**Hand-over note: steering servo for hire cars**

I visited a firm that hires out 1:8 off-road cars by the hour. The drivers hit kerbs, hold the wheel over when it is jammed, and bring the cars back muddy. The steering servos don't last. The firm wants a standard-size digital hobby servo with a brushless motor, complete with its arm. We would make 3,000 a year.

**What it must do, at 7.4 V**
- 40 kg cm (3.92 N m) at stall, 1.32 N m rated, 74 rpm unloaded.
- 180 degrees of travel, commanded by pulses of 500 to 2,500 microseconds.
- 11 W at rated torque. Hard steering comes in bursts of seconds.
- Pull 5.5 kg at the outer link hole, and bear the full stall pull there at any steering angle.
- No more than 1 degree of free play at the arm.
- Survive a jammed wheel with the driver still steering into it.

**What it must fit**
- The frame's opening is 40.5 x 20.5 mm, with four screws on 48 x 10 mm.
- At most 60 mm long over everything that rests on the frame, 38 mm deep below the frame's face, and 20 mm high above it, arm included.
- The steering links take M3 screws, 20 or 24 mm from the output's axis.
- The firm keeps spare arms for the usual 25-tooth output, 5.9 mm across, with an M3 centre screw.
- The receiver gives 6 to 7.4 V through a three-way plug of 2.54 mm pitch, supply in the middle.
- At most 120 g with the arm.

**Where it lives**
- Rain, grit and puddles, and a hose between hires. It is not run under water.
- The firm's own workshop must be able to open it and change worn gears with small hand tools.

On our side, we build small drives. We have a machine shop and assembly benches, and regular suppliers for castings, sheet metal, printed parts, plastic and rubber moulding, gear cutting, grinding, heat treatment, surface finishing and electronics.

---

**1. The stall pull sets the strength**

At the 24 mm hole, stall gives 3.92 / 0.024 = 163 N and rated torque gives 55 N, or 5.6 kg. A jammed wheel is everyday use here, so every piece from motor to ears is sized for stall. Rated torque sets wear and heat.

**2. 380:1 inside a body 20 mm wide**

The opening fixes a body of 40 x 20. The largest motor that leaves sound walls is 16 across and 20 long; its 16.1 pocket leaves 1.95 at each side. It turns 3,950 rpm per volt, or 29,200 rpm at 7.4 V. Less friction, 74 rpm needs about 380:1.

- Three stages would need 7.24:1 each. Even from a 7-tooth pinion, the last wheel would have 51 teeth, 20.4 across its pitch circle at module 0.4. The room inside is 17.8 wide.
- Four stages fit: 46/7 x 49/13 x 51/11 x 43/13 = 380. The largest wheel is 17.5 across.

The motor stands upright under the gears. Lying down it would save 4 mm of depth, but it would need a bevel pair at 28,000 rpm.

**3. A post over the motor pinion**

First and third gears share a centre pin, 11.2 from the output. The second gear's axis is only 1.35 from the motor's, so a pin down to the deck would run into the motor pinion. A hollow post therefore covers that pinion and carries the second gear's lower bush. The second wheel is a bell that reaches down over the post to its mesh. The post is cut back on one side to let the first wheel in.

**4. Teeth and pin that must outlast a kerb**

The last mesh carries 3.92 / 0.0086 = 456 N. All gears are 420 stainless at 54 HRC, which resists both water and denting. I estimate 2,200 MPa on the most loaded flanks at stall, still to be tested. Pinions are shifted outward to thicken their roots. Teeth are thinned by only 0.010 to 0.015 a gear, for the play limit.

The pin's lower bush takes about 285 N, 4.1 from the third gear's end. That bends the 2.49 pin to 285 x 4.1 / 1.52 = 770 MPa there, and somewhat more inside the gear, so it is a hardened needle roller.

The motor pinion has only 0.35 of steel between bore and tooth root. It is bonded on a flatted shaft, since a press fit could burst it.

**5. The output shaft between two bearings**

Two ball bearings stand 16.75 apart, 7 x 14 x 3.5 below and 6 x 15 x 5 above, with the last mesh almost midway. With the horn along the case at neutral, the upper bearing's worst case is one end of travel, where link pull and tooth separation add up. With the link pulling level with the horn's top, it takes 271 + 100 N one way and 214 N across, together 427 N.

A ball stud may stand 4 higher, though, the link may sit in the inner hole, and the horn may be fitted to point away from the case. All three at once give 371 N from the link and 236 from the teeth, 607 N. A 6 x 13 x 3.5 bearing, in a lid 1.5 lower, would take 617 N against a static rating of 440 N and fall 177 N short. The larger one is rated 670 N and makes the lid 1.5 taller.

The high stud and the inner hole put 176 N from the link and 267 from the teeth on the lower bearing, 443 N. That is just too much for a 6 x 13 x 3.5 as well, so the lower journal is 7 thick and its bearing is rated 510 N. Some makers give less for both sizes, so the purchase order names the ratings.

**6. Three aluminium sections**

Motor and sensor go in from below, and gears from above. One middle section holds the seats for both, so the joint to the lid hardly disturbs the first mesh. A loose deck plate would add a fit exactly there. The ears belong to the lid, which also holds the upper bearing, so most of the link's pull reaches the frame without crossing a seam.

- Plastic would hold the heat in.
- Steel would weigh 2.9 times as much. The three sections are about 41 g in aluminium, so steel alone would take some 118 g of the 120.
- Castings would still need every bearing and bush seat machined. At 3,000 a year I mill from 6061-T6 and anodise.

The lid first finds the upper bearing, by the chamfer of its seat. A tall lip on the middle section, 0.02 clear a side, takes hold 1 later and lines the lid up before the pin enters. Four M2 x 35 screws clamp the stack. At 0.25 N m each pulls about 625 N, or 166 MPa under its collar.

With the high stud in the inner hole, the link pulls 22.5 above the ears' seat, which puts 196 x 22.5 / 10 / 2 = 221 N on a mounting screw and about 120 MPa into the 2.2 ear. 6061-T6 yields at 276.

**7. Reading the arm, not the motor**

A sensor on the motor alone would lose its place at switch-on. A magnetic one under the output would sit 11 from the motor's shell, in its stray field. I use a 360 degree potentiometer, keyed to the output gear by an acetal coupling whose ribs take up the play. The controller limits the travel; there is no end stop.

**8. Where water could get in**

- Two seams: 0.5 cord in 0.4 deep rebates.
- Shaft: 1 mm cord squeezed by 0.15 on the ground journal.
- Four screws: a small O-ring under each head.
- Lead: a rubber grommet trapped in a notch at the lower seam.

**9. Heat, board and wires**

The sealed case can shed heat only through its walls and ears. The board lies 0.8 above the floor, on a soft pad 1 thick, which carries the bridge's heat into the base. The controller works out the winding's heat, holds it under 130 C, and cuts a stall to rated current within 10 s.

The motor's pins solder straight into the board. Three wires with slack run to the sensor. The three-core lead leaves under the output.

**10. A horn that grips**

The 25-tooth socket carries stall at about 75 MPa on its flanks, well under the same 276. A slit and two M2 cross screws close it on the spline, so it doesn't rattle loose. At the hole that ends the slit, the arm sees about 80 MPa in bending; the twist from a high stud has yet to be added.

**Making**

- Case sections: milled, with round-ended rooms that suit both cutter and O-ring. Horn: milled, its spline broached.
- Gears: turned, hobbed, hardened. A hob can't run out 0.3 from a larger wheel, so each compound gear is a pinion pressed into a toothed hole in its wheel.
- Bushes and board posts: turned.
- Coupling and grommet: moulded. Pad: die cut. Board: etched and reflowed.
- Bought: motor, potentiometer, bearings, centre pin, shims, seals, screws, plug.

**Assembly and service**

1. Press bushes, lower bearing and posts into the middle section.
2. Bond the pinion to the motor. Screw in motor and potentiometer. Add the lower seam seal, then the grommet and the board, with lead and sensor wires already soldered on. Solder the motor's pins only once the board is screwed down.
3. Lower this core into the bottom section, on its pad.
4. Set the centre pin, first gear, second gear, shim, output gear with coupling, then third gear. Grease. The shim is picked for 0.15 to 0.25 of float.
5. Add upper bearing, washer and seals, then the lid, with its own two bushes pressed in, and the screws.
6. Calibrate; fit the horn, centre screw first.

For service, the horn and four 1.5 hexagon screws come off, the lid lifts, and the gears come out upward.

**Check against the brief**

- Stall torque: to be tested. 6 A gives 14.6 mN m; after 380:1, four meshes at 96 % and three plain bearings at 94 to 95 %, about 3.95 N m is left. That is hardly any margin.
- Speed: to be tested. 77 rpm before friction.
- Travel: met; the sensor reads 360 degrees and nothing stops the horn within 180. Pulses: to be tested with the controller's program.
- 5.5 kg at 24 mm: met on torque, at 5.6 kg. At full speed that would take 6 x 1.32 / 3.95 = 2.0 A, or 14.8 W. From 11 / 7.4 = 1.5 A upward the controller therefore holds the bridge under 11 / 14.8 = 74 %, so that a servo with less friction than I reckon is held to 11 W too. This slows the loaded arm from about 60 to about 40 rpm, and stall needs 73 % with a cold winding. Copper some 5 degrees warmer already needs more than 74 %, so the limit must rise again toward 6 A, but only to 5 / 6 = 83 %, as the plug is rated 5 A. I have to work out how warm the winding may be before that no longer drives 6 A. Power and heat at that load are to be tested; it is for short spells only.
- Stall pull at any angle: not yet shown for the horn, whose twist is missing. Met for the bearings by the static ratings, at 607 of 670 N on the upper bearing and 443 of 510 N on the lower. This holds for either link hole, a horn fitted either way and a ball stud up to 4 above the horn's top.
- Play: to be tested; I estimate 0.8 degrees.
- Jammed wheel: to be tested.
- Kerbs: not shown. A blow must spin the rotor up through 380:1 and can exceed stall. It has to be measured on a car, and teeth, pin and bearings reckoned for it.
- Size: met, but for the boot still to be drawn under the base. 54.45 of 60 long, 33.4 of 38 below the frame's face, 18.5 of 20 above.
- Opening: the body has 0.25 a side. The lead's rubber boot stands out 3.8 and must fold on the way in. Missed: the gap is 0.5 at most, and one core is 1.6 thick. The lead must leave through the base, with a flat boot in the 4.6 of depth left there; its seal has to be worked out, and the fit tried on a frame.
- Mounting screws, spline, link holes and plug: met, at 48 x 10, 25 teeth on 5.9 with an M3 screw, M3 at 20 and 24, and 2.54 with supply in the middle.
- Supply: open. Stall draws 6 x 73 % = 4.4 A with a cold winding and up to 5 A with a warm one, and the firm must say whether its receiver gives that.
- Mass: met. I aim at 96.5 g; the pieces add up to about 105 g, which is still under 120.
- Rain, grit, puddles and hose: to be tested. I claim no ingress rating.
- Workshop repair: met for the output gear and the three compound gears one by one, and for the motor pinion only by way of a spare core. That pinion is bonded to a motor that is soldered in, so we supply the core of step 3 as a calibrated spare in its own bottom section, with lead and pad in place; the same four screws free it from the lid. Shims of all three sizes go with it, to set the float anew. Each costs a motor, sensor, board and two milled sections.

Weak spots still open: the gears wear under long rated load, and the potentiometer's track wears too. I have to ask the firm what hours it expects, then run both that long.

**The lead comes first**

The model below still has the lead at the lower seam, and its way out through the base holds up the release. The power limit comes with the controller's program, the spare core with the first delivery.

design.py (build123d, millimetres) builds the pieces and their assembly, and ends with product, the parts list, where each made piece names the folder of its shop programs. Its other words: bodies: what moves as one, the first standing still; joins: how the copies of a body hold; joints: a tree, each at 0 in the pose drawn; couples: gears, screws, belts and cables; cables: drawn only; order: each copy with the way it comes from, and how far; show: about six seconds of the product at work; stands: false if it is held, hung or bolted down; mounted: what a wall, door or bench holds; yearly: how many are made in a year; spec: the ratings, loads, sizes and flows of such a product; drives: what moves each axis; tools: tool points with their payload; tolerances: datums, sizes and fits that matter, by piece. Part 1 of 2:

FILE: design.py
"""Standard-size brushless digital servo, 380:1, with a clamping horn."""
import math

from build123d import *


# ---- Case, outside. Heights are above the base. ----
LENGTH, WIDTH, CORNER_R = 40, 20, 2
LOWER_SEAM, UPPER_SEAM = 12.1, 28
RECESS_Z, SHOULDER_Z, PANEL_Z, BOSS_Z = 40, 43.3, 44.8, 45.5
OUTPUT_X = -10
PANEL_R, PANEL_END, PANEL_CORNER_R, BOSS_D = 8.4, 15, 1.5, 12.8
RECESS_R, RECESS_EDGE_R = 2.2, 0.8
EAR_SPAN, EAR_W, EAR_Z, EAR_T = 54.45, 18.4, 33.4, 2.2
EAR_CORNER_R, EAR_BLEND_R, EAR_CHAMFER_FROM = 1, 2, 21
MOUNT_PITCH, MOUNT_D, MOUNT_SLOT = (48, 10), 4.3, 2.8  # standard servo mounting, 48 x 10
SCREW_PITCH = (35.5, 15.4)
BASE_CHAMFER, PANEL_CHAMFER, EDGE_CHAMFER, LEAD_IN, SEAM_CHAMFER = 0.4, 0.4, 0.3, 0.2, 0.1

# ---- Threads: major diameter, pitch, clearance hole ----
M1_6, M2, M3 = (1.6, 0.35, 1.8), (2, 0.4, 2.2), (3, 0.5, 3.2)
DRILL_POINT = 140

# ---- Case, inside ----
CAVITY_R, LIP_PLAY, LOWER_LIP_PLAY, LIP_H = 8.9, 0.02, 0.06, 1
LIP_STEP_X = -5.6  # from here on the upper lip is as tall as the hood: it lines the lid up before the pins enter; the upper bearing finds its chamfered seat 1 sooner
REBATE_R, REBATE_DEPTH, SEAM_CORD = 9.5, 0.4, 0.5
FLOOR_Z = 1
CASE_RELIEF, CASE_THREAD, CASE_DRILL = 3.8, 7.9, 9.2  # depths of the screw holes
DECK_UNDER, DECK_Z, DECK_R = 23.9, 26, 8.1
BAY_Z, BAY_R, BAY_CORNER_R, PARTITION = 20, 8, 3.2, 1.2
ROOF_Z, SHAFT_HOLE_D = 38.4, 6.1
HOOD_D, HOOD_Z, HOOD_PLAY = 6.4, 32.4, 0.2
PINION_HOLE_D, PINION_HOLE_Z = 3.4, 28.1
NOTCH_W, NOTCH_Z, NOTCH_R = 6.6, 8.7, 1

# ---- Gear train: module, pinion teeth, wheel teeth, profile shift. 46/7 x 49/13 x 51/11 x 43/13 = 380 ----
STAGES = [(0.3, 7, 46, 0.6), (0.3, 13, 49, 0.7), (0.3, 11, 51, 0.5), (0.4, 13, 43, 0.6)]
PINION_ADDENDA, WHEEL_ADDENDA = (0.8, 0.9, 0.85, 0.85), (1.02, 1, 1, 0.95)  # modules
PRESSURE_ANGLES, BACKLASHES = (20, 20, 25, 25), (0.015, 0.015, 0.015, 0.01)  # degrees; mm a gear
CENTRES = [m * (small + large) / 2 for m, small, large, _ in STAGES]
RATIOS = [large / small for _, small, large, _ in STAGES]
CENTRE_X = OUTPUT_X + CENTRES[3]
SECOND_X = CENTRE_X + CENTRES[2]
MOTOR_X = CENTRE_X + CENTRES[0]


def gear(stage, teeth, shift, addendum):
    """The sizes that a hob is set to, with the tip and root diameters."""
    module = STAGES[stage][0]
    return {"module": module, "teeth": teeth, "shift": shift, "pressure_angle": PRESSURE_ANGLES[stage], "backlash": BACKLASHES[stage],
            "tip": module * (teeth + 2 * (addendum + shift)), "root": module * (teeth + 2 * (shift - 1.25))}


MOTOR_PINION, FIRST_PINION, SECOND_PINION, THIRD_PINION = (gear(k, z, x, PINION_ADDENDA[k]) for k, (_, z, _, x) in enumerate(STAGES))
FIRST_WHEEL, SECOND_WHEEL, THIRD_WHEEL, OUTPUT_WHEEL = (gear(k, z, -x, WHEEL_ADDENDA[k]) for k, (_, _, z, x) in enumerate(STAGES))
SPLINE_TEETH, SPLINE_D, SPLINE_ROOT = 25, 5.9, 5.25  # 25T servo spline: straight flanks at 90 degrees
SPLINE_PLAY, SPLINE_L, SPLINE_TOP, SPLINE_CHAMFER = 0.02, 3.9, 49.5, 0.5
SPLINE_SINK_D = 3.4
SPLINE_THREAD, SPLINE_DRILL = 6, 7.2
NECK_D, NECK_L = 5.2, 0.5  # the serration runs out here

PRESS, LIGHT_PRESS, RUNNING, BOND = 0.02, 0.01, 0.04, 0.02  # interferences; play of a running and of a bonded seat
BREAK, END_FLOAT, GEAR_GAP, STUB_LEAD = 0.1, 0.2, 0.3, 0.15  # edge break, axial play, room between gears, lead-in of stubs and bores
PIN_D, CENTRE_PIN_L, PIN_LEAD = 2.49, 17.8, 0.3  # needle roller 2.5, lowest gauge
PIN_BORE = PIN_D + RUNNING  # reamed before hardening, as no wheel enters it; pressing the wheel on takes 0.005 of the play
PIN_BUSH, JOURNAL_BUSH, BUSH_PROUD = (2.5, 4, 2), (2, 3, 2.4), 0.2  # bore, seat, length; pressing closes a bore by 0.01, to a push fit on the pin
BUSH_SEAT_FIT, BUSH_BAND = "H7", (0, 0.008)  # the seats, and under and over on the outside of a bush: tight over the whole band
SEAT_LEDGE, SUMP_H = 0.3, 0.6  # in lid and hood the bush seats are reamed down to a ledge, with a sump for the chips behind it
PIN_ROOM_D, SUMP_D = (seat - 2 * SEAT_LEDGE for _, seat, _ in (PIN_BUSH, JOURNAL_BUSH))
SHIM_D, SHIM_BORE, SHIM_T = 4, 2.6, 0.2  # picked from 0.1, 0.2 and 0.3 to leave 0.15 to 0.25 of float
FIRST_FACE, FIRST_STUB_D, FIRST_PILOT_D = 1, 4.4, 3.85
SECOND_FACE, SECOND_STUB_D, SECOND_PILOT_D = 1.5, 3.7, 3.15
BELL_D, BELL_BORE = 8.8, 7
THIRD_FACE, THIRD_STUB_D, THIRD_PILOT_D = 3, 5.8, 5
HUB_D, LOWER_HUB_D, HUB_BLEND_R, TIMING_D, TIMING_R = 6.5, 7.8, 0.2, 2, 6  # the timing hole is in line with the sensor's flat
MOTOR_PINION_L, MOTOR_PINION_Z = 2, 25.7
FIRST_Z = DECK_Z + GEAR_GAP
SECOND_Z = FIRST_Z + FIRST_FACE + GEAR_GAP
THIRD_Z = SECOND_Z + SECOND_FACE + GEAR_GAP
DECK_SEAT_Z, FIRST_L = FIRST_Z - PIN_BUSH[2], THIRD_Z - SHIM_T - FIRST_Z
TOP_BUSH_Z = ROOF_Z - BUSH_PROUD
GEAR_TOP = TOP_BUSH_Z - END_FLOAT
THIRD_L, THIRD_STUB_L = GEAR_TOP - THIRD_Z, THIRD_FACE + BREAK
OUTPUT_FACE = THIRD_L - THIRD_STUB_L - GEAR_GAP
SECOND_PINION_Z = HOOD_Z + BUSH_PROUD
HOOD_SEAT_Z, SECOND_L = SECOND_PINION_Z - JOURNAL_BUSH[2], GEAR_TOP - SECOND_PINION_Z
SECOND_STUB_L = THIRD_Z + OUTPUT_FACE - SECOND_PINION_Z
PIVOT_D, PIVOT_L = JOURNAL_BUSH[0] - RUNNING, JOURNAL_BUSH[2] - BREAK  # the second pinion's journals
BELL_DEPTH = SECOND_PINION_Z - SECOND_Z
BELL_H = BELL_DEPTH + SECOND_STUB_L

# ---- Bearings (618/7 below, 619/6 above, both open) and seals ----
LOWER_BEARING, UPPER_BEARING = (7, 14, 3.5), (6, 15, 5)  # bore, outside, width
INNER_RING_T, OUTER_RING_T, CAGE_GAP = 0.7, 0.8, 0.5
RELIEF_D, RELIEF_H = 11.4, 0.3  # clears the inner ring and the shaft's end
JOURNAL_D, DECK_BORE_D = UPPER_BEARING[0], LOWER_BEARING[1] - LIGHT_PRESS  # js5, a push fit, and N7
LOWER_JOURNAL_D, SEAT_D = LOWER_BEARING[0] - 0.01, UPPER_BEARING[1] + 0.01  # g6 and H7: what is put together unseen slips in
SHAFT_CORD, GLAND_D, GLAND_H = 1, 7.7, 1.3
SEAL_LEAD_L, SEAL_LEAD_ANGLE = 0.5, 20  # the journal's lead-in for the shaft seal, ISO 3601-2; tumbling rounds its edges
SEAL_LEAD_DEPTH = SEAL_LEAD_L * math.tan(math.radians(SEAL_LEAD_ANGLE))
WASHER_BORE, WASHER_D, WASHER_T = 6.1, 7.5, 0.2  # closes the gland from below
SCREW_CORD, SCREW_GLAND_D, SCREW_GLAND_H = 0.4, 2.6, 0.55
OUTPUT_Z = DECK_Z - BREAK - LOWER_BEARING[2]
GLAND_Z = ROOF_Z + UPPER_BEARING[2] + END_FLOAT

# ---- Motor, sensor and board ----
MOTOR_D, MOTOR_L, MOTOR_PLAY, MOTOR_SHAFT_D, MOTOR_FLAT = 16, 20, 0.1, 1, 0.85
MOTOR_PILOT_D, MOTOR_PILOT_H, MOTOR_SCREW_PITCH, MOTOR_THREAD = 5, 0.7, 10, 3.2
ROTOR_D, ROTOR_L, MOTOR_PIN_L = 7, 14, 2.4
PHASE_PIN_D, HALL_PIN_D, PIN_HOLE_PLAY, PIN_COLLAR = 0.8, 0.5, 0.2, (1.5, 1.3)  # the board lies against the collars of the phase pins
PHASE_PINS = [(5, 4 * k) for k in (1, 0, -1)]  # from the motor's axis
HALL_PINS = [(-6, 1.5 * k) for k in (2, 1, 0, -1, -2)]
POT_D, POT_H, POT_FLANGE_T, POT_SCREW_PITCH, POT_EAR_W = 12, 4, 0.8, 11, 3.6
POT_PILOT_D, POT_PILOT_H, POT_SHAFT_D, POT_FLAT, PILOT_PLAY = 4, 0.7, 2, 1.5, 0.02
POT_TAG, POT_TAG_X, POT_TAG_PITCH = (0.3, 1, 2), 4, 2.5
KEY_L, KEY_W, KEY_DEPTH, KEY_FLOOR_R = 4.6, 3.6, 3, 0.5
COUPLING_H, COUPLING_PLAY, FUNNEL_D = 2.5, 0.2, 2.6
RIB_R, RIB_TAPER, CRUSH, LIGHT_CRUSH = 0.3, 0.4, 0.05, 0.02  # ribs that take the play out of the sensor's drive
BOARD_R, BOARD_T = 8.6, 0.8
BOARD_Z = DECK_UNDER - MOTOR_L - PIN_COLLAR[1] - BOARD_T
POST_D, POST_X, POST_PITCH, POST_THREAD, POST_DRILL = 3.2, -3.5, 11.8, 4, 5.2
SPIGOT_D, SPIGOT_L, SPIGOT_HOLE, SPIGOT_DRILL = 2, 2.6, 3, (1.85, 3.6)
POST_L = BAY_Z - BOARD_Z - BOARD_T
PAD_SIZE, PAD_T, PAD_X, PAD_CORNER_R = (8, 12), 1, 9, 2  # soft gap filler, Shore 00 30, adhesive below: 10 N at 20 % squeeze
LEAD_PADS = [(-12.6, 2.2 * k) for k in (-1, 0, 1)]  # ground, supply, signal
POT_PADS = [(-9.2 + 1.8 * k, 6.6) for k in (-1, 0, 1)]  # ground, wiper, 5 V
LEAD_HOLE_D, POT_HOLE_D, POT_WIRE_D = 1, 0.6, 0.8

# ---- Lead, grommet and plug ----
CORE_D, LEAD_Z = 1.6, 10.3
COLLAR_W, COLLAR_Z, COLLAR_H, COLLAR_L = 7.6, 8.3, 6, 1.2
BOOT_L, BOOT_ROOT, BOOT_TIP, BOOT_R = 3.8, (7, 5.3), (6.4, 4.4), 1.2
FLANGE_W, FLANGE_T, FLANGE_Z = 8.4, 1, 7.8
NECK_SQUEEZE, CORE_HOLE_D, WEB_SLOT = 0.2, 1.4, 0.5  # the grommet is tight in its notch and on the lead
PLUG_L, PLUG_W, PLUG_T, PLUG_PITCH, PLUG_KEY = 14, 7.9, 2.7, 2.54, 0.6  # JR servo plug
SOCKET_W, SOCKET_L, SOCKET_BORE, PLUG_NOSE = 1.6, 10, 0.7, 1  # for 0.64 square pins
WINDOW_X, WINDOW_L = 6, 4
PLUG_AT, PLUG_TILT = (-1, WIDTH / 2 + PLUG_T / 2, 25.6), 14

# ---- Horn. Heights are above its underside. ----
HORN_ANGLE = -3
HUB_OD, HORN_H, ARM_W, ARM_T, NECK_R = 14.8, 5.8, 7, 3.9, 5
LINK_HOLES, LINK_PAD_D, LINK_WAIST_R = (20, 24), 5.2, 1.6
SLIT_W, SLIT_END, SLIT_HOLE_D = 0.5, 9.2, 2.5
WELL_D, WELL_DEPTH = 7.6, 1.6
SOCKET_DEPTH, SOCKET_PILOT_D, CHIP_ROOM = 3.4, 5.4, 0.2
CLAMP_X, CLAMP_Z, CLAMP_SEAT = 4.6, 2.1, 3.6
CLAMP_NOTCH_X, CLAMP_NOTCH_W, CLAMP_NOTCH_H, CLAMP_NOTCH_R = 5, 5.2, 4.45, 0.5
BEVEL_H, BEVEL_ANGLE, HORN_CHAMFER = 0.9, 30, 0.15
HORN_Z = SPLINE_TOP - SOCKET_DEPTH

# ---- Screws ----
CASE_SCREW_L, CLAMP_SCREW_L, HORN_SCREW_L, MOTOR_SCREW_L, POT_SCREW_L, BOARD_SCREW_L = 35, 8, 6, 4, 3, 4
CASE_HEAD, CASE_COLLAR, CLAMP_HEAD = (3.6, 1.45), (3.4, 0.4), (3.5, 1.9)  # the case screws take 0.25 N m: 170 MPa under the collar
HORN_HEAD, SMALL_HEAD, THIN_HEAD = (5, 1.6), (3.2, 1.3), (3, 0.5)
HEX_AF, HEX_DEPTH, KNURLS = 1.5, 1.1, 30

UP = (Align.CENTER, Align.CENTER, Align.MIN)
DOWN = (Align.CENTER, Align.CENTER, Align.MAX)
SCREWS = [(sx * SCREW_PITCH[0] / 2, sy * SCREW_PITCH[1] / 2) for sx, sy in ((-1, -1), (1, -1), (1, 1), (-1, 1))]
MOUNTS = [(sx * MOUNT_PITCH[0] / 2, sy * MOUNT_PITCH[1] / 2) for sx, sy in ((-1, -1), (1, -1), (1, 1), (-1, 1))]
MOTOR_SCREWS = [(MOTOR_X, s * MOTOR_SCREW_PITCH / 2) for s in (-1, 1)]
POT_SCREWS = [(OUTPUT_X, s * POT_SCREW_PITCH / 2) for s in (-1, 1)]
POSTS = [(POST_X, s * POST_PITCH / 2) for s in (-1, 1)]


# ---- Sketches and features that several pieces share ----
def level(z):
    return Plane.XY.offset(z)


def polar(r, angle):
    return r * math.cos(angle), r * math.sin(angle)


def edges_at(part, z):
    return part.edges().filter_by(lambda e: abs(e.bounding_box().min.Z - z) + abs(e.bounding_box().max.Z - z) < 1e-3)


def rim(part, z, d, x=0, y=0):
    """The circular edge of diameter d at height z."""
    return edges_at(part, z).filter_by(GeomType.CIRCLE).filter_by(lambda e: abs(2 * e.radius - d) < 1e-3 and (e.arc_center - Vector(x, y, z)).length < 1e-3)


def prism(sketch, low, high, mode=Mode.ADD):
    extrude(level(low) * sketch, amount=high - low, dir=(0, 0, 1), mode=mode)


def chamfered(sketch, low, high, below=0.0, above=0.0):
    """A plate with its lower and upper edges chamfered."""
    with BuildPart(mode=Mode.PRIVATE) as plate:
        prism(sketch, low, high)
        for z, size in ((low, below), (high, above)):
            if size:
                chamfer(edges_at(plate, z), size)
    return plate.part


def bore(d, low, high, *places):
    with Locations(*[(x, y, low) for x, y in places or [(0, 0)]]):
        Cylinder(d / 2, high - low, align=UP, mode=Mode.SUBTRACT)


def countersink(d, z, way, *places):
    """A 90 degree cone, d across in the face at z; way is 1 if it points up, -1 if down."""
    with Locations(*[Pos(x, y, z) * Rot(90 - 90 * way, 0, 0) for x, y in places or [(0, 0)]]):
        Cone(d / 2, 0, d / 2, align=UP, mode=Mode.SUBTRACT)


def tapped(thread, top, length, depth, *places):
    """A blind tapped hole down from top, with its tap drill and the drill's point."""
    d, core = thread[0], thread[0] - thread[1]
    bore(d, top - length, top, *places)
    bore(core, top - depth, top, *places)
    with Locations(*[(x, y, top - depth) for x, y in places or [(0, 0)]]):
        Cone(0, core / 2, core / 2 / math.tan(math.radians(DRILL_POINT / 2)), align=DOWN, mode=Mode.SUBTRACT)


def body_outline():
    with BuildSketch(mode=Mode.PRIVATE) as outline:
        RectangleRounded(LENGTH, WIDTH, CORNER_R)
    return outline.sketch


def stadium(r):
    """The shape of the rooms, lips and seals: round about the output, and the same at the other end."""
    with BuildSketch(mode=Mode.PRIVATE) as outline:
        SlotCenterToCenter(-2 * OUTPUT_X, 2 * r)
    return outline.sketch


def tooth_flank(g, tip):
    """Radius and half angle of an involute tooth, from where the hob's fillet ends to the diameter tip."""
    m, z, alpha = g["module"], g["teeth"], math.radians(g["pressure_angle"])
    base = m * z / 2 * math.cos(alpha)
    half = (m * (math.pi / 2 + 2 * g["shift"] * math.tan(alpha)) - g["backlash"]) / (m * z) + math.tan(alpha) - alpha
    start = math.hypot(base, m * z / 2 * math.sin(alpha) - m * (1 - g["shift"]) / math.sin(alpha))
    radii = [start + (tip / 2 - start) * f for f in (0, 0.4, 1)]
    return [(r, half - math.tan(math.acos(base / r)) + math.acos(base / r)) for r in radii]


def teeth_outline(g, tip=None):
    """All teeth of a gear, the first along x; a smaller tip shortens them."""
    tip, pitch = tip or g["tip"], 2 * math.pi / g["teeth"]
    flank = tooth_flank(g, tip)
    (foot_r, foot), (_, top) = flank[0], flank[-1]
    with BuildSketch(mode=Mode.PRIVATE) as outline:
        with BuildLine():
            for k in range(g["teeth"]):
                at = k * pitch
                for side in (-1, 1):
                    ThreePointArc(*[polar(r, at + side * a) for r, a in flank])
                ThreePointArc(*[polar(tip / 2, at + a) for a in (-top, 0, top)])
                ThreePointArc(polar(foot_r, at + foot), polar(g["root"] / 2, at + pitch / 2), polar(foot_r, at + pitch - foot))
        make_face()
    return outline.sketch


def spline_outline(tip=SPLINE_D, root=SPLINE_ROOT):
    """The 25T serration: square V grooves, one along x."""
    with BuildSketch(mode=Mode.PRIVATE) as outline:
        Circle(tip / 2)
        with PolarLocations(root / 2, SPLINE_TEETH):
            Polygon((0, 0), (tip - root, root - tip), (tip - root, tip - root), align=None, mode=Mode.SUBTRACT)
    return outline.sketch


def flatted(d, across):
    with BuildSketch(mode=Mode.PRIVATE) as section:
        Circle(d / 2)
        with Locations((across - d / 2, 0)):
            Rectangle(d, d, align=(Align.MIN, Align.CENTER), mode=Mode.SUBTRACT)
    return section.sketch


# ---- Case ----
def make_bottom_case():
    with BuildPart() as case:
        add(chamfered(body_outline(), 0, LOWER_SEAM, BASE_CHAMFER, SEAM_CHAMFER))
        prism(stadium(CAVITY_R), FLOOR_Z, LOWER_SEAM, Mode.SUBTRACT)
        prism(stadium(REBATE_R), LOWER_SEAM - REBATE_DEPTH, LOWER_SEAM, Mode.SUBTRACT)
        with BuildSketch(Plane.YZ.offset(-LENGTH / 2)):  # notch for the grommet
            with Locations((0, LOWER_SEAM)):
                RectangleRounded(NOTCH_W, 2 * (LOWER_SEAM - NOTCH_Z), NOTCH_R)
        extrude(amount=LENGTH / 2 + OUTPUT_X, mode=Mode.SUBTRACT)
        tapped(M2, LOWER_SEAM, CASE_THREAD, CASE_DRILL, *SCREWS)
        bore(M2[2], LOWER_SEAM - CASE_RELIEF, LOWER_SEAM, *SCREWS)
    return case.part


def bay_outline():
    """The room for sensor and wires, up to the curved partition round the motor."""
    with BuildSketch(mode=Mode.PRIVATE) as bay:
        with Locations(((OUTPUT_X + MOTOR_X) / 2, 0)):
            SlotCenterToCenter(MOTOR_X - OUTPUT_X, 2 * BAY_R)
        with Locations((MOTOR_X, 0)):
            Circle((MOTOR_D + MOTOR_PLAY) / 2 + PARTITION, mode=Mode.SUBTRACT)
        fillet(bay.vertices().group_by(Axis.X)[-1], BAY_CORNER_R)
    return bay.sketch


def hood_outline():
    """The post over the motor pinion that carries the second gear, cut back for the first wheel."""
    with BuildSketch(mode=Mode.PRIVATE) as hood:
        with Locations((SECOND_X, 0)):
            Circle(HOOD_D / 2)
        with Locations((CENTRE_X, 0)):
            Circle(FIRST_WHEEL["tip"] / 2 + HOOD_PLAY, mode=Mode.SUBTRACT)
    return hood.sketch


def make_middle_case():
    lip = stadium(CAVITY_R - LIP_PLAY)
    with BuildPart() as upper_lip:
        add(chamfered(lip, UPPER_SEAM, HOOD_Z, above=EDGE_CHAMFER))
        with Locations((LIP_STEP_X, 0, UPPER_SEAM + LIP_H)):  # low under the output wheel
            Box(LENGTH, WIDTH, HOOD_Z, align=(Align.MAX, Align.CENTER, Align.MIN), mode=Mode.SUBTRACT)
    with BuildPart() as case:
        add(chamfered(body_outline(), LOWER_SEAM, UPPER_SEAM, SEAM_CHAMFER, SEAM_CHAMFER))
        add(chamfered(stadium(CAVITY_R - LOWER_LIP_PLAY), LOWER_SEAM - LIP_H, LOWER_SEAM, below=EDGE_CHAMFER))
        add(upper_lip.part)
        prism(stadium(DECK_R), DECK_Z, HOOD_Z, Mode.SUBTRACT)
        prism(bay_outline(), LOWER_SEAM - LIP_H, BAY_Z, Mode.SUBTRACT)
        bore(MOTOR_D + MOTOR_PLAY, LOWER_SEAM - LIP_H, DECK_UNDER, (MOTOR_X, 0))
        prism(hood_outline(), DECK_Z, HOOD_Z)
        for d, low in ((DECK_BORE_D, OUTPUT_Z), (RELIEF_D, OUTPUT_Z - RELIEF_H), (POT_PILOT_D + PILOT_PLAY, BAY_Z)):
            bore(d, low, DECK_Z, (OUTPUT_X, 0))
        bore(M1_6[0], BAY_Z, OUTPUT_Z, *POT_SCREWS)
        bore(SPIGOT_D, BAY_Z, BAY_Z + SPIGOT_HOLE, *POSTS)
        bore(SPIGOT_DRILL[0], BAY_Z, BAY_Z + SPIGOT_DRILL[1], *POSTS)
        bore(MOTOR_PILOT_D + PILOT_PLAY, DECK_UNDER, DECK_UNDER + MOTOR_PILOT_H + BREAK, (MOTOR_X, 0))
        bore(PINION_HOLE_D, DECK_UNDER, PINION_HOLE_Z, (MOTOR_X, 0))
        bore(M1_6[2], DECK_UNDER, DECK_Z, *MOTOR_SCREWS)
        bore(PIN_BUSH[1], DECK_SEAT_Z, DECK_Z, (CENTRE_X, 0))
        bore(JOURNAL_BUSH[1], HOOD_SEAT_Z, HOOD_Z, (SECOND_X, 0))
        bore(SUMP_D, HOOD_SEAT_Z - SUMP_H, HOOD_Z, (SECOND_X, 0))
        chamfer(rim(case, DECK_Z, PIN_BUSH[1], CENTRE_X) + rim(case, HOOD_Z, JOURNAL_BUSH[1], SECOND_X), LEAD_IN)
        chamfer(rim(case, DECK_Z, DECK_BORE_D, OUTPUT_X), EDGE_CHAMFER)
        bore(M2[2], LOWER_SEAM, UPPER_SEAM, *SCREWS)
    return case.part


def eared_outline():
    """The body with both ears, which blend into its corners."""
    with BuildSketch(mode=Mode.PRIVATE) as ears:
        RectangleRounded(LENGTH, WIDTH, CORNER_R)
        RectangleRounded(EAR_SPAN, EAR_W, EAR_CORNER_R)
        fillet(ears.vertices().filter_by(lambda v: abs(abs(v.Y) - EAR_W / 2) < 1e-3 and abs(v.X) < LENGTH / 2), EAR_BLEND_R)
    return ears.sketch


def ear_blank_outline():
    with BuildSketch(mode=Mode.PRIVATE) as ears:
        RectangleRounded(EAR_SPAN, EAR_W, EAR_CORNER_R)
        with Locations(*MOUNTS):
            Circle(MOUNT_D / 2, mode=Mode.SUBTRACT)
        with Locations(*[(math.copysign(EAR_SPAN / 2, x), y) for x, y in MOUNTS]):
            Rectangle(EAR_SPAN - MOUNT_PITCH[0], MOUNT_SLOT, mode=Mode.SUBTRACT)
    return ears.sketch


def shoulder_outline():
    """The top of the body, less the four recesses for the screw heads."""
    with BuildSketch(mode=Mode.PRIVATE) as shoulder:
        Rectangle(LENGTH, WIDTH)
        for x, y in SCREWS:
            with Locations((x + math.copysign(RECESS_R, x), y + math.copysign(RECESS_R, y))):
                RectangleRounded(4 * RECESS_R, 4 * RECESS_R, RECESS_R, mode=Mode.SUBTRACT)
        fillet(shoulder.vertices().filter_by(lambda v: abs(v.X) > LENGTH / 2 - 1e-3 or abs(v.Y) > WIDTH / 2 - 1e-3), RECESS_EDGE_R)
    return shoulder.sketch


def panel_outline():
    with BuildSketch(mode=Mode.PRIVATE) as panel:
        with Locations((OUTPUT_X, 0)):
            Circle(PANEL_R)
            Rectangle(PANEL_END - OUTPUT_X, 2 * PANEL_R, align=(Align.MIN, Align.CENTER))
        fillet(panel.vertices().group_by(Axis.X)[-1], PANEL_CORNER_R)
    return panel.sketch


def make_top_case():
    ear_top = EAR_Z + EAR_T
    with BuildPart() as ears:
        add(chamfered(ear_blank_outline(), EAR_Z, ear_top, EDGE_CHAMFER, EDGE_CHAMFER))
        with Locations((0, 0, EAR_Z)):  # the chamfers run out short of the body
            Box(2 * EAR_CHAMFER_FROM, WIDTH, EAR_T, align=UP)
        prism(eared_outline(), EAR_Z, ear_top, Mode.INTERSECT)
    with BuildPart() as shoulder:
        add(chamfered(body_outline(), RECESS_Z, SHOULDER_Z, above=EDGE_CHAMFER))
        prism(shoulder_outline(), RECESS_Z, SHOULDER_Z, Mode.INTERSECT)
    with BuildPart() as case:
        add(chamfered(body_outline(), UPPER_SEAM, RECESS_Z, SEAM_CHAMFER))
        add(ears.part)
        add(shoulder.part)
        add(chamfered(panel_outline(), SHOULDER_Z, PANEL_Z, above=PANEL_CHAMFER))
        with Locations((OUTPUT_X, 0, PANEL_Z)):
            Cylinder(BOSS_D / 2, BOSS_Z - PANEL_Z, align=UP)
        chamfer(rim(case, BOSS_Z, BOSS_D, OUTPUT_X), LEAD_IN)
        prism(stadium(CAVITY_R), UPPER_SEAM, ROOF_Z, Mode.SUBTRACT)
        prism(stadium(REBATE_R), UPPER_SEAM, UPPER_SEAM + REBATE_DEPTH, Mode.SUBTRACT)
        for d, top in ((SEAT_D, GLAND_Z), (GLAND_D, GLAND_Z + GLAND_H), (SHAFT_HOLE_D, BOSS_Z)):
            bore(d, ROOF_Z, top, (OUTPUT_X, 0))
        chamfer(rim(case, ROOF_Z, SEAT_D, OUTPUT_X), EDGE_CHAMFER)
        chamfer(rim(case, GLAND_Z, GLAND_D, OUTPUT_X), LEAD_IN)
        for x, (_, d, length) in ((CENTRE_X, PIN_BUSH), (SECOND_X, JOURNAL_BUSH)):
            bore(d, ROOF_Z, TOP_BUSH_Z + length, (x, 0))
            chamfer(rim(case, ROOF_Z, d, x), LEAD_IN)
        bore(PIN_ROOM_D, ROOF_Z, DECK_SEAT_Z + CENTRE_PIN_L + END_FLOAT, (CENTRE_X, 0))
        bore(SUMP_D, ROOF_Z, TOP_BUSH_Z + JOURNAL_BUSH[2] + SUMP_H, (SECOND_X, 0))
        bore(M2[2], UPPER_SEAM, RECESS_Z, *SCREWS)
        bore(SCREW_GLAND_D, RECESS_Z - SCREW_GLAND_H, RECESS_Z, *SCREWS)
    return case.part


def bush(bore_d, seat_d, length):
    """The leading end is at z = 0, the thrust face on top."""
    with BuildPart() as part:
        Cylinder((seat_d + PRESS) / 2, length, align=UP)
        chamfer(edges_at(part, 0), LEAD_IN)
        bore(bore_d, 0, length)
        countersink(bore_d + 2 * LEAD_IN, length, -1)
    return part.part


def make_pin_bush():
    return bush(*PIN_BUSH)


def make_journal_bush():
    return bush(*JOURNAL_BUSH)


def make_board_post():
    """The board lies against z = 0."""
    with BuildPart() as post:
        Cylinder(POST_D / 2, POST_L, align=UP)
        Cylinder((SPIGOT_D + PRESS) / 2, POST_L + SPIGOT_L, align=UP)
        chamfer(edges_at(post, POST_L + SPIGOT_L), EDGE_CHAMFER)
        core = M1_6[0] - M1_6[1]
        bore(M1_6[0], 0, POST_THREAD)
        bore(core, 0, POST_DRILL)
        with Locations((0, 0, POST_DRILL)):
            Cone(core / 2, 0, core / 2 / math.tan(math.radians(DRILL_POINT / 2)), align=UP, mode=Mode.SUBTRACT)
    return post.part


# ---- Gears ----
def pinion(g, length, stub_d, stub_l):
    """A pinion whose teeth are shortened over stub_l at z = 0; that stub keys it into its wheel."""
    with BuildPart(mode=Mode.PRIVATE) as part:
        Cylinder(stub_d / 2, stub_l, align=UP)
        chamfer(edges_at(part, 0), STUB_LEAD)
        prism(teeth_outline(g), 0, stub_l, Mode.INTERSECT)
        prism(teeth_outline(g), stub_l, length)
    return part.part


def loose_pinion(g, length, stub_d, stub_l):
    """A pinion that runs on the centre pin."""
    with BuildPart() as part:
        add(pinion(g, length, stub_d, stub_l))
        bore(PIN_BORE, 0, length)
        for z, way in ((0, 1), (length, -1)):
            countersink(PIN_BORE + 2 * STUB_LEAD, z, way)
    return part.part


def stub_hole(g, stub_d, pilot_d):
    """The toothed hole of a wheel: tight on the stub's tips, line to line on its flanks, clear of its roots."""
    with BuildSketch(mode=Mode.PRIVATE) as hole:
        add(teeth_outline(g, stub_d - LIGHT_PRESS))
        Circle(pilot_d / 2)
    return hole.sketch


def motor_pinion_bore():
    return flatted(MOTOR_SHAFT_D + BOND, MOTOR_FLAT + BOND)


def make_motor_pinion():
    with BuildPart() as part:
        prism(teeth_outline(MOTOR_PINION), 0, MOTOR_PINION_L)
        prism(motor_pinion_bore(), 0, MOTOR_PINION_L, Mode.SUBTRACT)
        countersink(MOTOR_SHAFT_D + 2 * BREAK, 0, 1)
    return part.part


def make_first_pinion():
    return loose_pinion(FIRST_PINION, FIRST_L, FIRST_STUB_D, FIRST_FACE)


def make_second_pinion():
    with BuildPart() as part:
        with Locations((0, 0, -PIVOT_L)):
            Cylinder(PIVOT_D / 2, SECOND_L + 2 * PIVOT_L, align=UP)
        chamfer(part.edges().filter_by(GeomType.CIRCLE), PIN_LEAD)
        add(pinion(SECOND_PINION, SECOND_L, SECOND_STUB_D, SECOND_STUB_L))
    return part.part


def make_third_pinion():
    return loose_pinion(THIRD_PINION, THIRD_L, THIRD_STUB_D, THIRD_STUB_L)


def plain_wheel(g, face, small, stub_d, pilot_d):
    """The stub of the pinion small enters at z = 0."""
    with BuildPart() as wheel:
        prism(teeth_outline(g), 0, face)
        prism(stub_hole(small, stub_d, pilot_d), 0, face, Mode.SUBTRACT)
        countersink(stub_d + BREAK, 0, 1)
    return wheel.part


def make_first_wheel():
    return plain_wheel(FIRST_WHEEL, FIRST_FACE, FIRST_PINION, FIRST_STUB_D, FIRST_PILOT_D)


def make_second_wheel():
    with BuildPart() as wheel:
        prism(teeth_outline(SECOND_WHEEL), 0, SECOND_FACE)
        Cylinder(BELL_D / 2, BELL_H, align=UP)
        bore(BELL_BORE, 0, BELL_DEPTH)
        chamfer(rim(wheel, BELL_H, BELL_D), EDGE_CHAMFER)
        prism(stub_hole(SECOND_PINION, SECOND_STUB_D, SECOND_PILOT_D), BELL_DEPTH, BELL_H, Mode.SUBTRACT)
        countersink(SECOND_STUB_D + BREAK, BELL_H, -1)
    return wheel.part


def make_third_wheel():
    return plain_wheel(THIRD_WHEEL, THIRD_FACE, THIRD_PINION, THIRD_STUB_D, THIRD_PILOT_D)


def key_outline(play=0.0):
    with BuildSketch(mode=Mode.PRIVATE) as key:
        SlotOverall(KEY_L - play, KEY_W - play)
    return key.sketch


OUTPUT_L, WHEEL_FROM, JOURNAL_FROM = SPLINE_TOP - OUTPUT_Z, THIRD_Z - OUTPUT_Z, ROOF_Z - OUTPUT_Z
WHEEL_TO, JOURNAL_TO = WHEEL_FROM + OUTPUT_FACE, OUTPUT_L - SPLINE_L - NECK_L


def make_output_gear():
    with BuildPart() as spline:
        Cylinder(SPLINE_D / 2, OUTPUT_L, align=UP)
        chamfer(rim(spline, OUTPUT_L, SPLINE_D), SPLINE_CHAMFER)
        prism(spline_outline(), OUTPUT_L - SPLINE_L, OUTPUT_L, Mode.INTERSECT)
    with BuildPart() as part:
        prism(teeth_outline(OUTPUT_WHEEL), WHEEL_FROM, WHEEL_TO)
        for d, low, high in ((LOWER_JOURNAL_D, 0, LOWER_BEARING[2]), (LOWER_HUB_D, LOWER_BEARING[2], WHEEL_FROM), (HUB_D, WHEEL_FROM, JOURNAL_FROM),
                             (JOURNAL_D, JOURNAL_FROM, JOURNAL_TO), (NECK_D, JOURNAL_TO, JOURNAL_TO + NECK_L)):
            with Locations((0, 0, low)):
                Cylinder(d / 2, high - low, align=UP)
        fillet(rim(part, WHEEL_FROM, LOWER_HUB_D) + rim(part, WHEEL_TO, HUB_D), HUB_BLEND_R)
        chamfer(rim(part, 0, LOWER_JOURNAL_D), EDGE_CHAMFER)
        journal = part.faces().filter_by(GeomType.CYLINDER).sort_by(Axis.Z)[-2]
        chamfer(rim(part, JOURNAL_TO, JOURNAL_D), SEAL_LEAD_L, SEAL_LEAD_DEPTH, reference=journal)
        add(spline.part)
        bore(TIMING_D, WHEEL_FROM, WHEEL_TO, (TIMING_R, 0))
        prism(key_outline(), 0, KEY_DEPTH, Mode.SUBTRACT)
        fillet(edges_at(part, KEY_DEPTH), KEY_FLOOR_R)
        tapped(M3, OUTPUT_L, SPLINE_THREAD, SPLINE_DRILL)
        countersink(SPLINE_SINK_D, OUTPUT_L, -1)
    return part.part


def coupling_pin():
    """The hole for the sensor's shaft: a funnel, a flat, and two ribs that press the shaft lightly against the flat."""
    with BuildPart(mode=Mode.PRIVATE) as pin:
        prism(flatted(POT_SHAFT_D + COUPLING_PLAY, POT_FLAT + COUPLING_PLAY / 2), 0, COUPLING_H)
        bore(2 * RIB_R, 0, COUPLING_H, *[polar(POT_SHAFT_D / 2 - LIGHT_CRUSH + RIB_R, math.radians(a)) for a in (135, 225)])
        Cone(FUNNEL_D / 2, 0, FUNNEL_D / 2, align=UP)
    return pin.part


def make_sensor_coupling():
    with BuildPart() as coupling:
        prism(key_outline(COUPLING_PLAY), 0, COUPLING_H)
        end, reach = (KEY_L - KEY_W) / 2, KEY_W / 2 + CRUSH - RIB_R
        ribs = [(side * (end + u), v) for side in (1, -1) for a in (-90, -30, 30, 90) for u, v in [polar(reach, math.radians(a))]]
        with Locations(*[(x, y, COUPLING_H - RIB_TAPER) for x, y in ribs]):
            Cylinder(RIB_R, COUPLING_H - RIB_TAPER, align=DOWN)
            Cone(RIB_R, RIB_R / 3, RIB_TAPER, align=UP)
        add(coupling_pin(), mode=Mode.SUBTRACT)
    return coupling.part


# ---- Horn ----
def horn_outline():
    with BuildSketch(mode=Mode.PRIVATE) as outline:
        Circle(HUB_OD / 2)
        with Locations((LINK_HOLES[1] / 2, 0)):
            SlotCenterToCenter(LINK_HOLES[1], ARM_W)
        fillet(outline.vertices().filter_by(lambda v: 0 < v.X < HUB_OD / 2 and abs(v.Y) > 1), NECK_R)
    return outline.sketch


def link_pad_outline():
    with BuildSketch(mode=Mode.PRIVATE) as pads:
        with Locations(*[(x, 0) for x in LINK_HOLES]):
            Circle(LINK_PAD_D / 2)
        fillet(pads.vertices().filter_by(lambda v: abs(v.Y) > 1), LINK_WAIST_R)
    return pads.sketch


def horn_socket_outline():
    return spline_outline(SPLINE_D + SPLINE_PLAY, SPLINE_ROOT + 2 * SPLINE_PLAY)


def make_horn():
    with BuildPart() as horn:
        Cylinder(HUB_OD / 2, HORN_H - ARM_T + BREAK, align=UP)
        chamfer(edges_at(horn, 0), HORN_CHAMFER)
        add(chamfered(horn_outline(), HORN_H - ARM_T, HORN_H, BREAK, HORN_CHAMFER))
        add(chamfered(link_pad_outline(), 0, HORN_H - ARM_T, below=HORN_CHAMFER))
        bore(M3[0], 0, HORN_H, *[(x, 0) for x in LINK_HOLES])
        countersink(M3[0] + 2 * HORN_CHAMFER, HORN_H, -1, *[(x, 0) for x in LINK_HOLES])
        bore(SLIT_HOLE_D, 0, HORN_H, (SLIT_END, 0))
        bore(WELL_D, HORN_H - WELL_DEPTH, HORN_H)
        bore(M3[2], 0, HORN_H)
        bore(SOCKET_PILOT_D, 0, SOCKET_DEPTH)
        prism(horn_socket_outline(), 0, SOCKET_DEPTH - CHIP_ROOM, Mode.SUBTRACT)  # 25T servo spline
        for side in (1, -1):  # the two clamp screws enter from opposite sides
            across = Plane((side * CLAMP_X, 0, CLAMP_Z), x_dir=(side, 0, 0), z_dir=(0, -side, 0))
            with BuildSketch(across.offset(CLAMP_SEAT)):
                with Locations((CLAMP_NOTCH_X - CLAMP_X, -CLAMP_Z)):
                    RectangleRounded(CLAMP_NOTCH_W, 2 * CLAMP_NOTCH_H, CLAMP_NOTCH_R)
            extrude(amount=HUB_OD / 2, mode=Mode.SUBTRACT)
            with Locations(across):
                Cylinder(M2[2] / 2, HUB_OD / 2, align=UP, mode=Mode.SUBTRACT)
                Cylinder(M2[0] / 2, HUB_OD / 2, align=DOWN, mode=Mode.SUBTRACT)
            with BuildSketch(Plane.YZ):  # bevel under each side of the hub
                edge = side * HUB_OD / 2
                Polygon((edge, BEVEL_H), (edge, 0), (edge - side * BEVEL_H * math.tan(math.radians(BEVEL_ANGLE)), 0), align=None)
            extrude(amount=HUB_OD / 2, both=True, mode=Mode.SUBTRACT)
        with Locations((SLIT_END, 0, 0)):
            Box(SLIT_END + HUB_OD, SLIT_W, HORN_H, align=(Align.MAX, Align.CENTER, Align.MIN), mode=Mode.SUBTRACT)
    return horn.part


# ---- Board, pad and grommet ----
def board_holes():
    """Place and diameter of each soldered hole: phases, Hall sensors, lead, potentiometer."""
    return [([(MOTOR_X + x, y) for x, y in PHASE_PINS], PHASE_PIN_D + PIN_HOLE_PLAY), ([(MOTOR_X + x, y) for x, y in HALL_PINS], HALL_PIN_D + PIN_HOLE_PLAY),
            (LEAD_PADS, LEAD_HOLE_D), (POT_PADS, POT_HOLE_D)]


def make_board():
    with BuildPart() as board:
        prism(stadium(BOARD_R), 0, BOARD_T)
        for places, d in board_holes():
            bore(d, 0, BOARD_T, *places)
        bore(M1_6[2], 0, BOARD_T, *POSTS)
    return board.part


def make_thermal_pad():
    with BuildPart() as pad:
        with BuildSketch():
            RectangleRounded(*PAD_SIZE, PAD_CORNER_R)
        extrude(amount=PAD_T)
    return pad.part


def lead_passage():
    """A tight hole for each core and a slot for the webs between them, along x through the grommet."""
    with BuildPart(mode=Mode.PRIVATE) as passage:
        with BuildSketch(Plane.YZ):
            Rectangle(2 * CORE_D, WEB_SLOT)
            with GridLocations(CORE_D, 0, 3, 1):
                Circle(CORE_HOLE_D / 2)
        extrude(amount=2 * BOOT_L, both=True)
    return passage.part


def make_grommet():
    """Origin: on the lead's axis, in the end face of the case."""
    axis_x, seam = LENGTH / 2 + OUTPUT_X, LOWER_SEAM - LEAD_Z
    with BuildPart() as flange:
        with Locations((axis_x, 0, FLANGE_Z - LEAD_Z)):
            Cylinder(CAVITY_R, LOWER_SEAM - LIP_H - FLANGE_Z, align=UP)
            Cylinder(CAVITY_R - FLANGE_T, LOWER_SEAM, align=UP, mode=Mode.SUBTRACT)
        Box(axis_x, FLANGE_W, LOWER_SEAM, mode=Mode.INTERSECT)
    with BuildPart() as grommet:
        with BuildSketch(Plane.YZ):  # neck
            with Locations((0, seam)):
                RectangleRounded(NOTCH_W + 2 * NECK_SQUEEZE, 2 * (LOWER_SEAM - NOTCH_Z + NECK_SQUEEZE), NOTCH_R + NECK_SQUEEZE)
            with Locations((0, seam + NECK_SQUEEZE)):
                Rectangle(WIDTH, WIDTH, align=(Align.CENTER, Align.MIN), mode=Mode.SUBTRACT)
        extrude(amount=axis_x / 2)
        bore(2 * CAVITY_R, -LEAD_Z, LEAD_Z, (axis_x, 0))
        bore(2 * REBATE_R, seam - REBATE_DEPTH, LEAD_Z, (axis_x, 0))  # the seam's O-ring runs over the neck
        add(flange.part)
        with BuildSketch(Plane.YZ):
            with Locations((0, COLLAR_Z - LEAD_Z)):
                RectangleRounded(COLLAR_W, COLLAR_H, BOOT_R, align=(Align.CENTER, Align.MIN))
        extrude(amount=-COLLAR_L)
        for x, size in ((COLLAR_L, BOOT_ROOT), (BOOT_L, BOOT_TIP)):
            with BuildSketch(Plane.YZ.offset(-x)):
                with Locations((0, COLLAR_Z - LEAD_Z + BREAK)):
                    RectangleRounded(*size, BOOT_R, align=(Align.CENTER, Align.MIN))
        loft()
        add(lead_passage(), mode=Mode.SUBTRACT)
    return grommet.part


# ---- Bought parts ----
def make_motor():
    """Origin: the middle of the mounting face."""
    with BuildPart() as motor:
        Cylinder(MOTOR_D / 2, MOTOR_L, align=DOWN)
        chamfer(motor.edges().filter_by(GeomType.CIRCLE), EDGE_CHAMFER)
        Cylinder(MOTOR_PILOT_D / 2, MOTOR_PILOT_H, align=UP)
        bore(ROTOR_D + 2 * EDGE_CHAMFER, -(MOTOR_L + ROTOR_L) / 2 - BREAK, -(MOTOR_L - ROTOR_L) / 2 + BREAK)
        bore(MOTOR_SHAFT_D + RUNNING, -MOTOR_L, MOTOR_PILOT_H)
        bore(M1_6[0], -MOTOR_THREAD, 0, *[(0, y) for _, y in MOTOR_SCREWS])
        for places, d, length in ((PHASE_PINS, PHASE_PIN_D, MOTOR_PIN_L), (PHASE_PINS, *PIN_COLLAR), (HALL_PINS, HALL_PIN_D, MOTOR_PIN_L)):
            with Locations(*[(x, y, -MOTOR_L) for x, y in places]):
                Cylinder(d / 2, length, align=DOWN)
    return motor.part


def make_rotor():
    shoulder = MOTOR_PINION_Z - DECK_UNDER
    with BuildPart() as rotor:
        with Locations((0, 0, -MOTOR_L)):
            Cylinder(MOTOR_SHAFT_D / 2, MOTOR_L + shoulder, align=UP)
        prism(flatted(MOTOR_SHAFT_D, MOTOR_FLAT), shoulder, shoulder + MOTOR_PINION_L)
        chamfer(edges_at(rotor, shoulder + MOTOR_PINION_L), BREAK)
        with Locations((0, 0, -MOTOR_L / 2)):
            Cylinder(ROTOR_D / 2, ROTOR_L)
    return rotor.part


def make_potentiometer():
    """Origin: the middle of the mounting face."""
    ears = [(0, y) for _, y in POT_SCREWS]
    with BuildPart() as pot:
        Cylinder(POT_D / 2, POT_H, align=DOWN)
        bore(POT_EAR_W + BREAK, -POT_H, -POT_FLANGE_T, *ears)
        with BuildSketch():
            SlotCenterToCenter(POT_SCREW_PITCH, POT_EAR_W, rotation=90)
        extrude(amount=-POT_FLANGE_T)
        Cylinder(POT_PILOT_D / 2, POT_PILOT_H, align=UP)
        bore(M1_6[2], -POT_H, 0, *ears)
        bore(POT_SHAFT_D + RUNNING, 1 - POT_H, POT_PILOT_H)
        with Locations(*[(POT_TAG_X, k * POT_TAG_PITCH, -POT_H) for k in (-1, 0, 1)]):
            Box(*POT_TAG, align=DOWN)
    return pot.part


def make_potentiometer_shaft():
    shoulder = OUTPUT_Z - RELIEF_H - BAY_Z
    with BuildPart() as shaft:
        with Locations((0, 0, 1 - POT_H)):
            Cylinder(POT_SHAFT_D / 2, shoulder + POT_H - 1, align=UP)
        prism(flatted(POT_SHAFT_D, POT_FLAT), shoulder, shoulder + COUPLING_H)
        chamfer(edges_at(shaft, shoulder + COUPLING_H), LEAD_IN)
    return shaft.part


def ring(bore_d, d, width):
    with BuildPart() as part:
        Cylinder(d / 2, width, align=UP)
        bore(bore_d, 0, width)
    return part.part


def inner_ring(bore_d, _, width):
    with BuildPart() as part:
        add(ring(bore_d, bore_d + 2 * INNER_RING_T, width))
        chamfer(rim(part, 0, bore_d) + rim(part, width, bore_d), BREAK)
    return part.part


def outer_ring(bore_d, d, width):
    """With the cage and balls as a plain ring."""
    inside = d - 2 * OUTER_RING_T
    with BuildPart() as part:
        add(ring(inside, d, width))
        chamfer(rim(part, 0, d) + rim(part, width, d), BREAK)
        with Locations((0, 0, CAGE_GAP)):
            add(ring(bore_d + 2 * INNER_RING_T + BREAK, inside, width - 2 * CAGE_GAP))
    return part.part


def make_lower_inner_ring():
    return inner_ring(*LOWER_BEARING)


def make_lower_outer_ring():
    return outer_ring(*LOWER_BEARING)


def make_upper_inner_ring():
    return inner_ring(*UPPER_BEARING)


def make_upper_outer_ring():
    return outer_ring(*UPPER_BEARING)


def make_centre_pin():
    with BuildPart() as pin:
        Cylinder(PIN_D / 2, CENTRE_PIN_L, align=UP)
        fillet(pin.edges().filter_by(GeomType.CIRCLE), PIN_LEAD)
    return pin.part


def make_seal_washer():
    return ring(WASHER_BORE, WASHER_D, WASHER_T)

def make_shim():
    return ring(SHIM_BORE, SHIM_D, SHIM_T)


def o_ring(bore_d, cord):
    with BuildPart() as seal:
        Torus((bore_d + cord) / 2, cord / 2)
    return seal.part


def make_shaft_seal():
    return o_ring((JOURNAL_D + GLAND_D) / 2 - SHAFT_CORD, SHAFT_CORD)


def make_screw_seal():
    return o_ring((M2[0] + SCREW_GLAND_D) / 2 - SCREW_CORD, SCREW_CORD)


def make_seam_seal():
    """An O-ring as it lies, stretched round a lip of the middle case."""
    r = CAVITY_R - LIP_PLAY + SEAM_CORD / 2
    with BuildPart() as seal:
        with BuildSketch(Plane.YZ.offset(OUTPUT_X)) as cord:
            with Locations((r, 0)):
                Circle(SEAM_CORD / 2)
        revolve(axis=Axis((OUTPUT_X, 0, 0), (0, 0, 1)), revolution_arc=180)
        extrude(cord.sketch, amount=-2 * OUTPUT_X)
        add(seal.part.rotate(Axis.Z, 180))
    return seal.part


def shank(thread, length):
    with BuildPart(mode=Mode.PRIVATE) as part:
        Cylinder(thread[0] / 2, length, align=DOWN)
        chamfer(part.edges().sort_by(Axis.Z)[0], thread[1] / 2)
    return part.part


def socket_screw(length, head, collar=None):
    """M2 with a knurled head."""
    d, under = head[0], collar[1] if collar else 0
    top = under + head[1]
    with BuildPart() as screw:
        with Locations((0, 0, under)):
            Cylinder(d / 2, head[1], align=UP)
        chamfer(screw.edges().filter_by(GeomType.CIRCLE), LEAD_IN)
        with BuildSketch(level(top)):
            with PolarLocations(d / 2, KNURLS):
                RegularPolygon(BREAK, 4)
        extrude(amount=-head[1] / 2, mode=Mode.SUBTRACT)
        with BuildSketch(level(top)):
            RegularPolygon(HEX_AF / 2, 6, major_radius=False)
        extrude(amount=-HEX_DEPTH, mode=Mode.SUBTRACT)
        if collar:
            Cylinder(collar[0] / 2, under, align=UP)
        add(shank(M2, length))
    return screw.part


def cross_screw(thread, length, head):
    d, h = head
    with BuildPart() as screw:
        Cylinder(d / 2, h, align=UP)
        fillet(screw.edges().sort_by(Axis.Z)[-1], h / 2)
        for plane in (Plane.XZ, Plane.YZ):
            with BuildSketch(plane):
                Polygon((-0.3 * d, h), (-0.08 * d, 0.2 * h), (0.08 * d, 0.2 * h), (0.3 * d, h), align=None)
            extrude(amount=0.07 * d, both=True, mode=Mode.SUBTRACT)
        add(shank(thread, length))
    return screw.part


def make_case_screw():
    return socket_screw(CASE_SCREW_L, CASE_HEAD, CASE_COLLAR)


def make_clamp_screw():
    return socket_screw(CLAMP_SCREW_L, CLAMP_HEAD)


def make_horn_screw():
    return cross_screw(M3, HORN_SCREW_L, HORN_HEAD)


def make_motor_screw():
    return cross_screw(M1_6, MOTOR_SCREW_L, SMALL_HEAD)


def make_sensor_screw():
    return cross_screw(M1_6, POT_SCREW_L, SMALL_HEAD)


def make_board_screw():
    return cross_screw(M1_6, BOARD_SCREW_L, THIN_HEAD)


def make_plug():
    """Along x from the end where the cores enter; the latch windows face +y."""
    ways = [(0, k * PLUG_PITCH) for k in (-1, 0, 1)]
    with BuildPart() as plug:
        Box(PLUG_L, PLUG_T, PLUG_W, align=(Align.MIN, Align.CENTER, Align.CENTER))
        chamfer(plug.edges().filter_by(Axis.X).group_by(Axis.Y)[0], PLUG_KEY)
        for side, length in ((SOCKET_W, PLUG_L - PLUG_NOSE), (SOCKET_BORE + EDGE_CHAMFER, PLUG_L)):
            with BuildSketch(Plane.YZ):
                with Locations(*ways):
                    Rectangle(side, side)
            extrude(amount=length, mode=Mode.SUBTRACT)
        with Locations(*[(WINDOW_X + WINDOW_L / 2, PLUG_T / 2, z) for _, z in ways]):
            Box(WINDOW_L, PLUG_T, SOCKET_W, mode=Mode.SUBTRACT)
    return plug.part


def make_plug_socket():
    with BuildPart() as socket:
        with BuildSketch(Plane.YZ):
            Rectangle(SOCKET_W, SOCKET_W)
            Rectangle(SOCKET_BORE, SOCKET_BORE, mode=Mode.SUBTRACT)
        extrude(amount=SOCKET_L)
    return socket.part


# ---- Where the gears stand, so that each tooth lies in a gap ----
def meshed(angle, teeth, other, toward):
    """The angle of a gear of other teeth that lies in direction toward from one that stands at angle."""
    return toward + 180 + 180 / other - (angle - toward) * teeth / other


THIRD_ANGLE = meshed(HORN_ANGLE, OUTPUT_WHEEL["teeth"], THIRD_PINION["teeth"], 0)
SECOND_ANGLE = meshed(THIRD_ANGLE, THIRD_WHEEL["teeth"], SECOND_PINION["teeth"], 0)
FIRST_ANGLE = meshed(SECOND_ANGLE, SECOND_WHEEL["teeth"], FIRST_PINION["teeth"], 180)
MOTOR_ANGLE = meshed(FIRST_ANGLE, FIRST_WHEEL["teeth"], MOTOR_PINION["teeth"], 0)


def on_axis(x, z, angle=0, flipped=False):
    return Pos(x, 0, z) * Rot(0, 0, angle) * Rot(180 * flipped, 0, 0)


HORN_PLACE = on_axis(OUTPUT_X, HORN_Z, HORN_ANGLE)
CLAMP_PLACES = [HORN_PLACE * Rot(0, 0, turn) * Pos(CLAMP_X, -CLAMP_SEAT, CLAMP_Z) * Rot(90, 0, 0) for turn in (0, 180)]
PLUG_PLACE = Pos(PLUG_AT) * Rot(0, PLUG_TILT, 0)

if __name__ == "__main__":
    pin_bush, journal_bush = make_pin_bush(), make_journal_bush()
    case_screw, clamp_screw, motor_screw, sensor_screw = make_case_screw(), make_clamp_screw(), make_motor_screw(), make_sensor_screw()
    seam_seal, screw_seal, plug_socket, board_post, board_screw = make_seam_seal(), make_screw_seal(), make_plug_socket(), make_board_post(), make_board_screw()
    assembly = Compound(children=[
        Location() * make_bottom_case(),  # Bottom case-1
        Location() * make_middle_case(),  # Middle case-1
        Location() * make_top_case(),  # Top case-1
        *[Pos(x, y, RECESS_Z) * case_screw for x, y in SCREWS],  # Case screw
        *[Pos(x, y, RECESS_Z - SCREW_GLAND_H / 2) * screw_seal for x, y in SCREWS],  # Screw seal
        *[Pos(0, 0, z) * seam_seal for z in (LOWER_SEAM - REBATE_DEPTH / 2, UPPER_SEAM + REBATE_DEPTH / 2)],  # Seam seal
        on_axis(OUTPUT_X, GLAND_Z + GLAND_H / 2) * make_shaft_seal(),  # Shaft seal-1
        on_axis(OUTPUT_X, ROOF_Z + UPPER_BEARING[2]) * make_seal_washer(),  # Seal washer-1
        on_axis(CENTRE_X, DECK_SEAT_Z) * pin_bush,  # Pin bush-1
        on_axis(CENTRE_X, TOP_BUSH_Z + PIN_BUSH[2], flipped=True) * pin_bush,  # Pin bush-2
        on_axis(SECOND_X, HOOD_SEAT_Z) * journal_bush,  # Journal bush-1
        on_axis(SECOND_X, TOP_BUSH_Z + JOURNAL_BUSH[2], flipped=True) * journal_bush,  # Journal bush-2
        on_axis(CENTRE_X, DECK_SEAT_Z) * make_centre_pin(),  # Centre pin-1
        on_axis(CENTRE_X, FIRST_Z + FIRST_L) * make_shim(),  # Shim-1
        on_axis(MOTOR_X, DECK_UNDER) * make_motor(),  # Motor-1
        on_axis(MOTOR_X, DECK_UNDER, MOTOR_ANGLE) * make_rotor(),  # Rotor-1
        *[Pos(x, y, DECK_Z) * motor_screw for x, y in MOTOR_SCREWS],  # Motor screw
        on_axis(MOTOR_X, MOTOR_PINION_Z, MOTOR_ANGLE) * make_motor_pinion(),  # Motor pinion-1
        on_axis(CENTRE_X, FIRST_Z + FIRST_FACE, FIRST_ANGLE, flipped=True) * make_first_wheel(),  # First wheel-1
        on_axis(CENTRE_X, FIRST_Z, FIRST_ANGLE) * make_first_pinion(),  # First pinion-1
        on_axis(SECOND_X, SECOND_Z, SECOND_ANGLE) * make_second_wheel(),  # Second wheel-1
        on_axis(SECOND_X, SECOND_PINION_Z, SECOND_ANGLE) * make_second_pinion(),  # Second pinion-1
        on_axis(CENTRE_X, GEAR_TOP - THIRD_STUB_L, THIRD_ANGLE) * make_third_wheel(),  # Third wheel-1
        on_axis(CENTRE_X, GEAR_TOP, THIRD_ANGLE, flipped=True) * make_third_pinion(),  # Third pinion-1
        on_axis(OUTPUT_X, OUTPUT_Z, HORN_ANGLE) * make_output_gear(),  # Output gear-1
        on_axis(OUTPUT_X, OUTPUT_Z) * make_lower_inner_ring(),  # Lower inner ring-1
        on_axis(OUTPUT_X, OUTPUT_Z) * make_lower_outer_ring(),  # Lower outer ring-1
        on_axis(OUTPUT_X, ROOF_Z) * make_upper_inner_ring(),  # Upper inner ring-1
        on_axis(OUTPUT_X, ROOF_Z) * make_upper_outer_ring(),  # Upper outer ring-1
        on_axis(OUTPUT_X, BAY_Z) * make_potentiometer(),  # Potentiometer-1
        on_axis(OUTPUT_X, BAY_Z, HORN_ANGLE) * make_potentiometer_shaft(),  # Potentiometer shaft-1
        *[Pos(x, y, BAY_Z - POT_FLANGE_T) * Rot(180, 0, 0) * sensor_screw for x, y in POT_SCREWS],  # Sensor screw
        on_axis(OUTPUT_X, OUTPUT_Z, HORN_ANGLE) * make_sensor_coupling(),  # Sensor coupling-1
        *[Pos(x, y, BOARD_Z + BOARD_T) * board_post for x, y in POSTS],  # Board post
        Pos(0, 0, BOARD_Z) * make_board(),  # Board-1
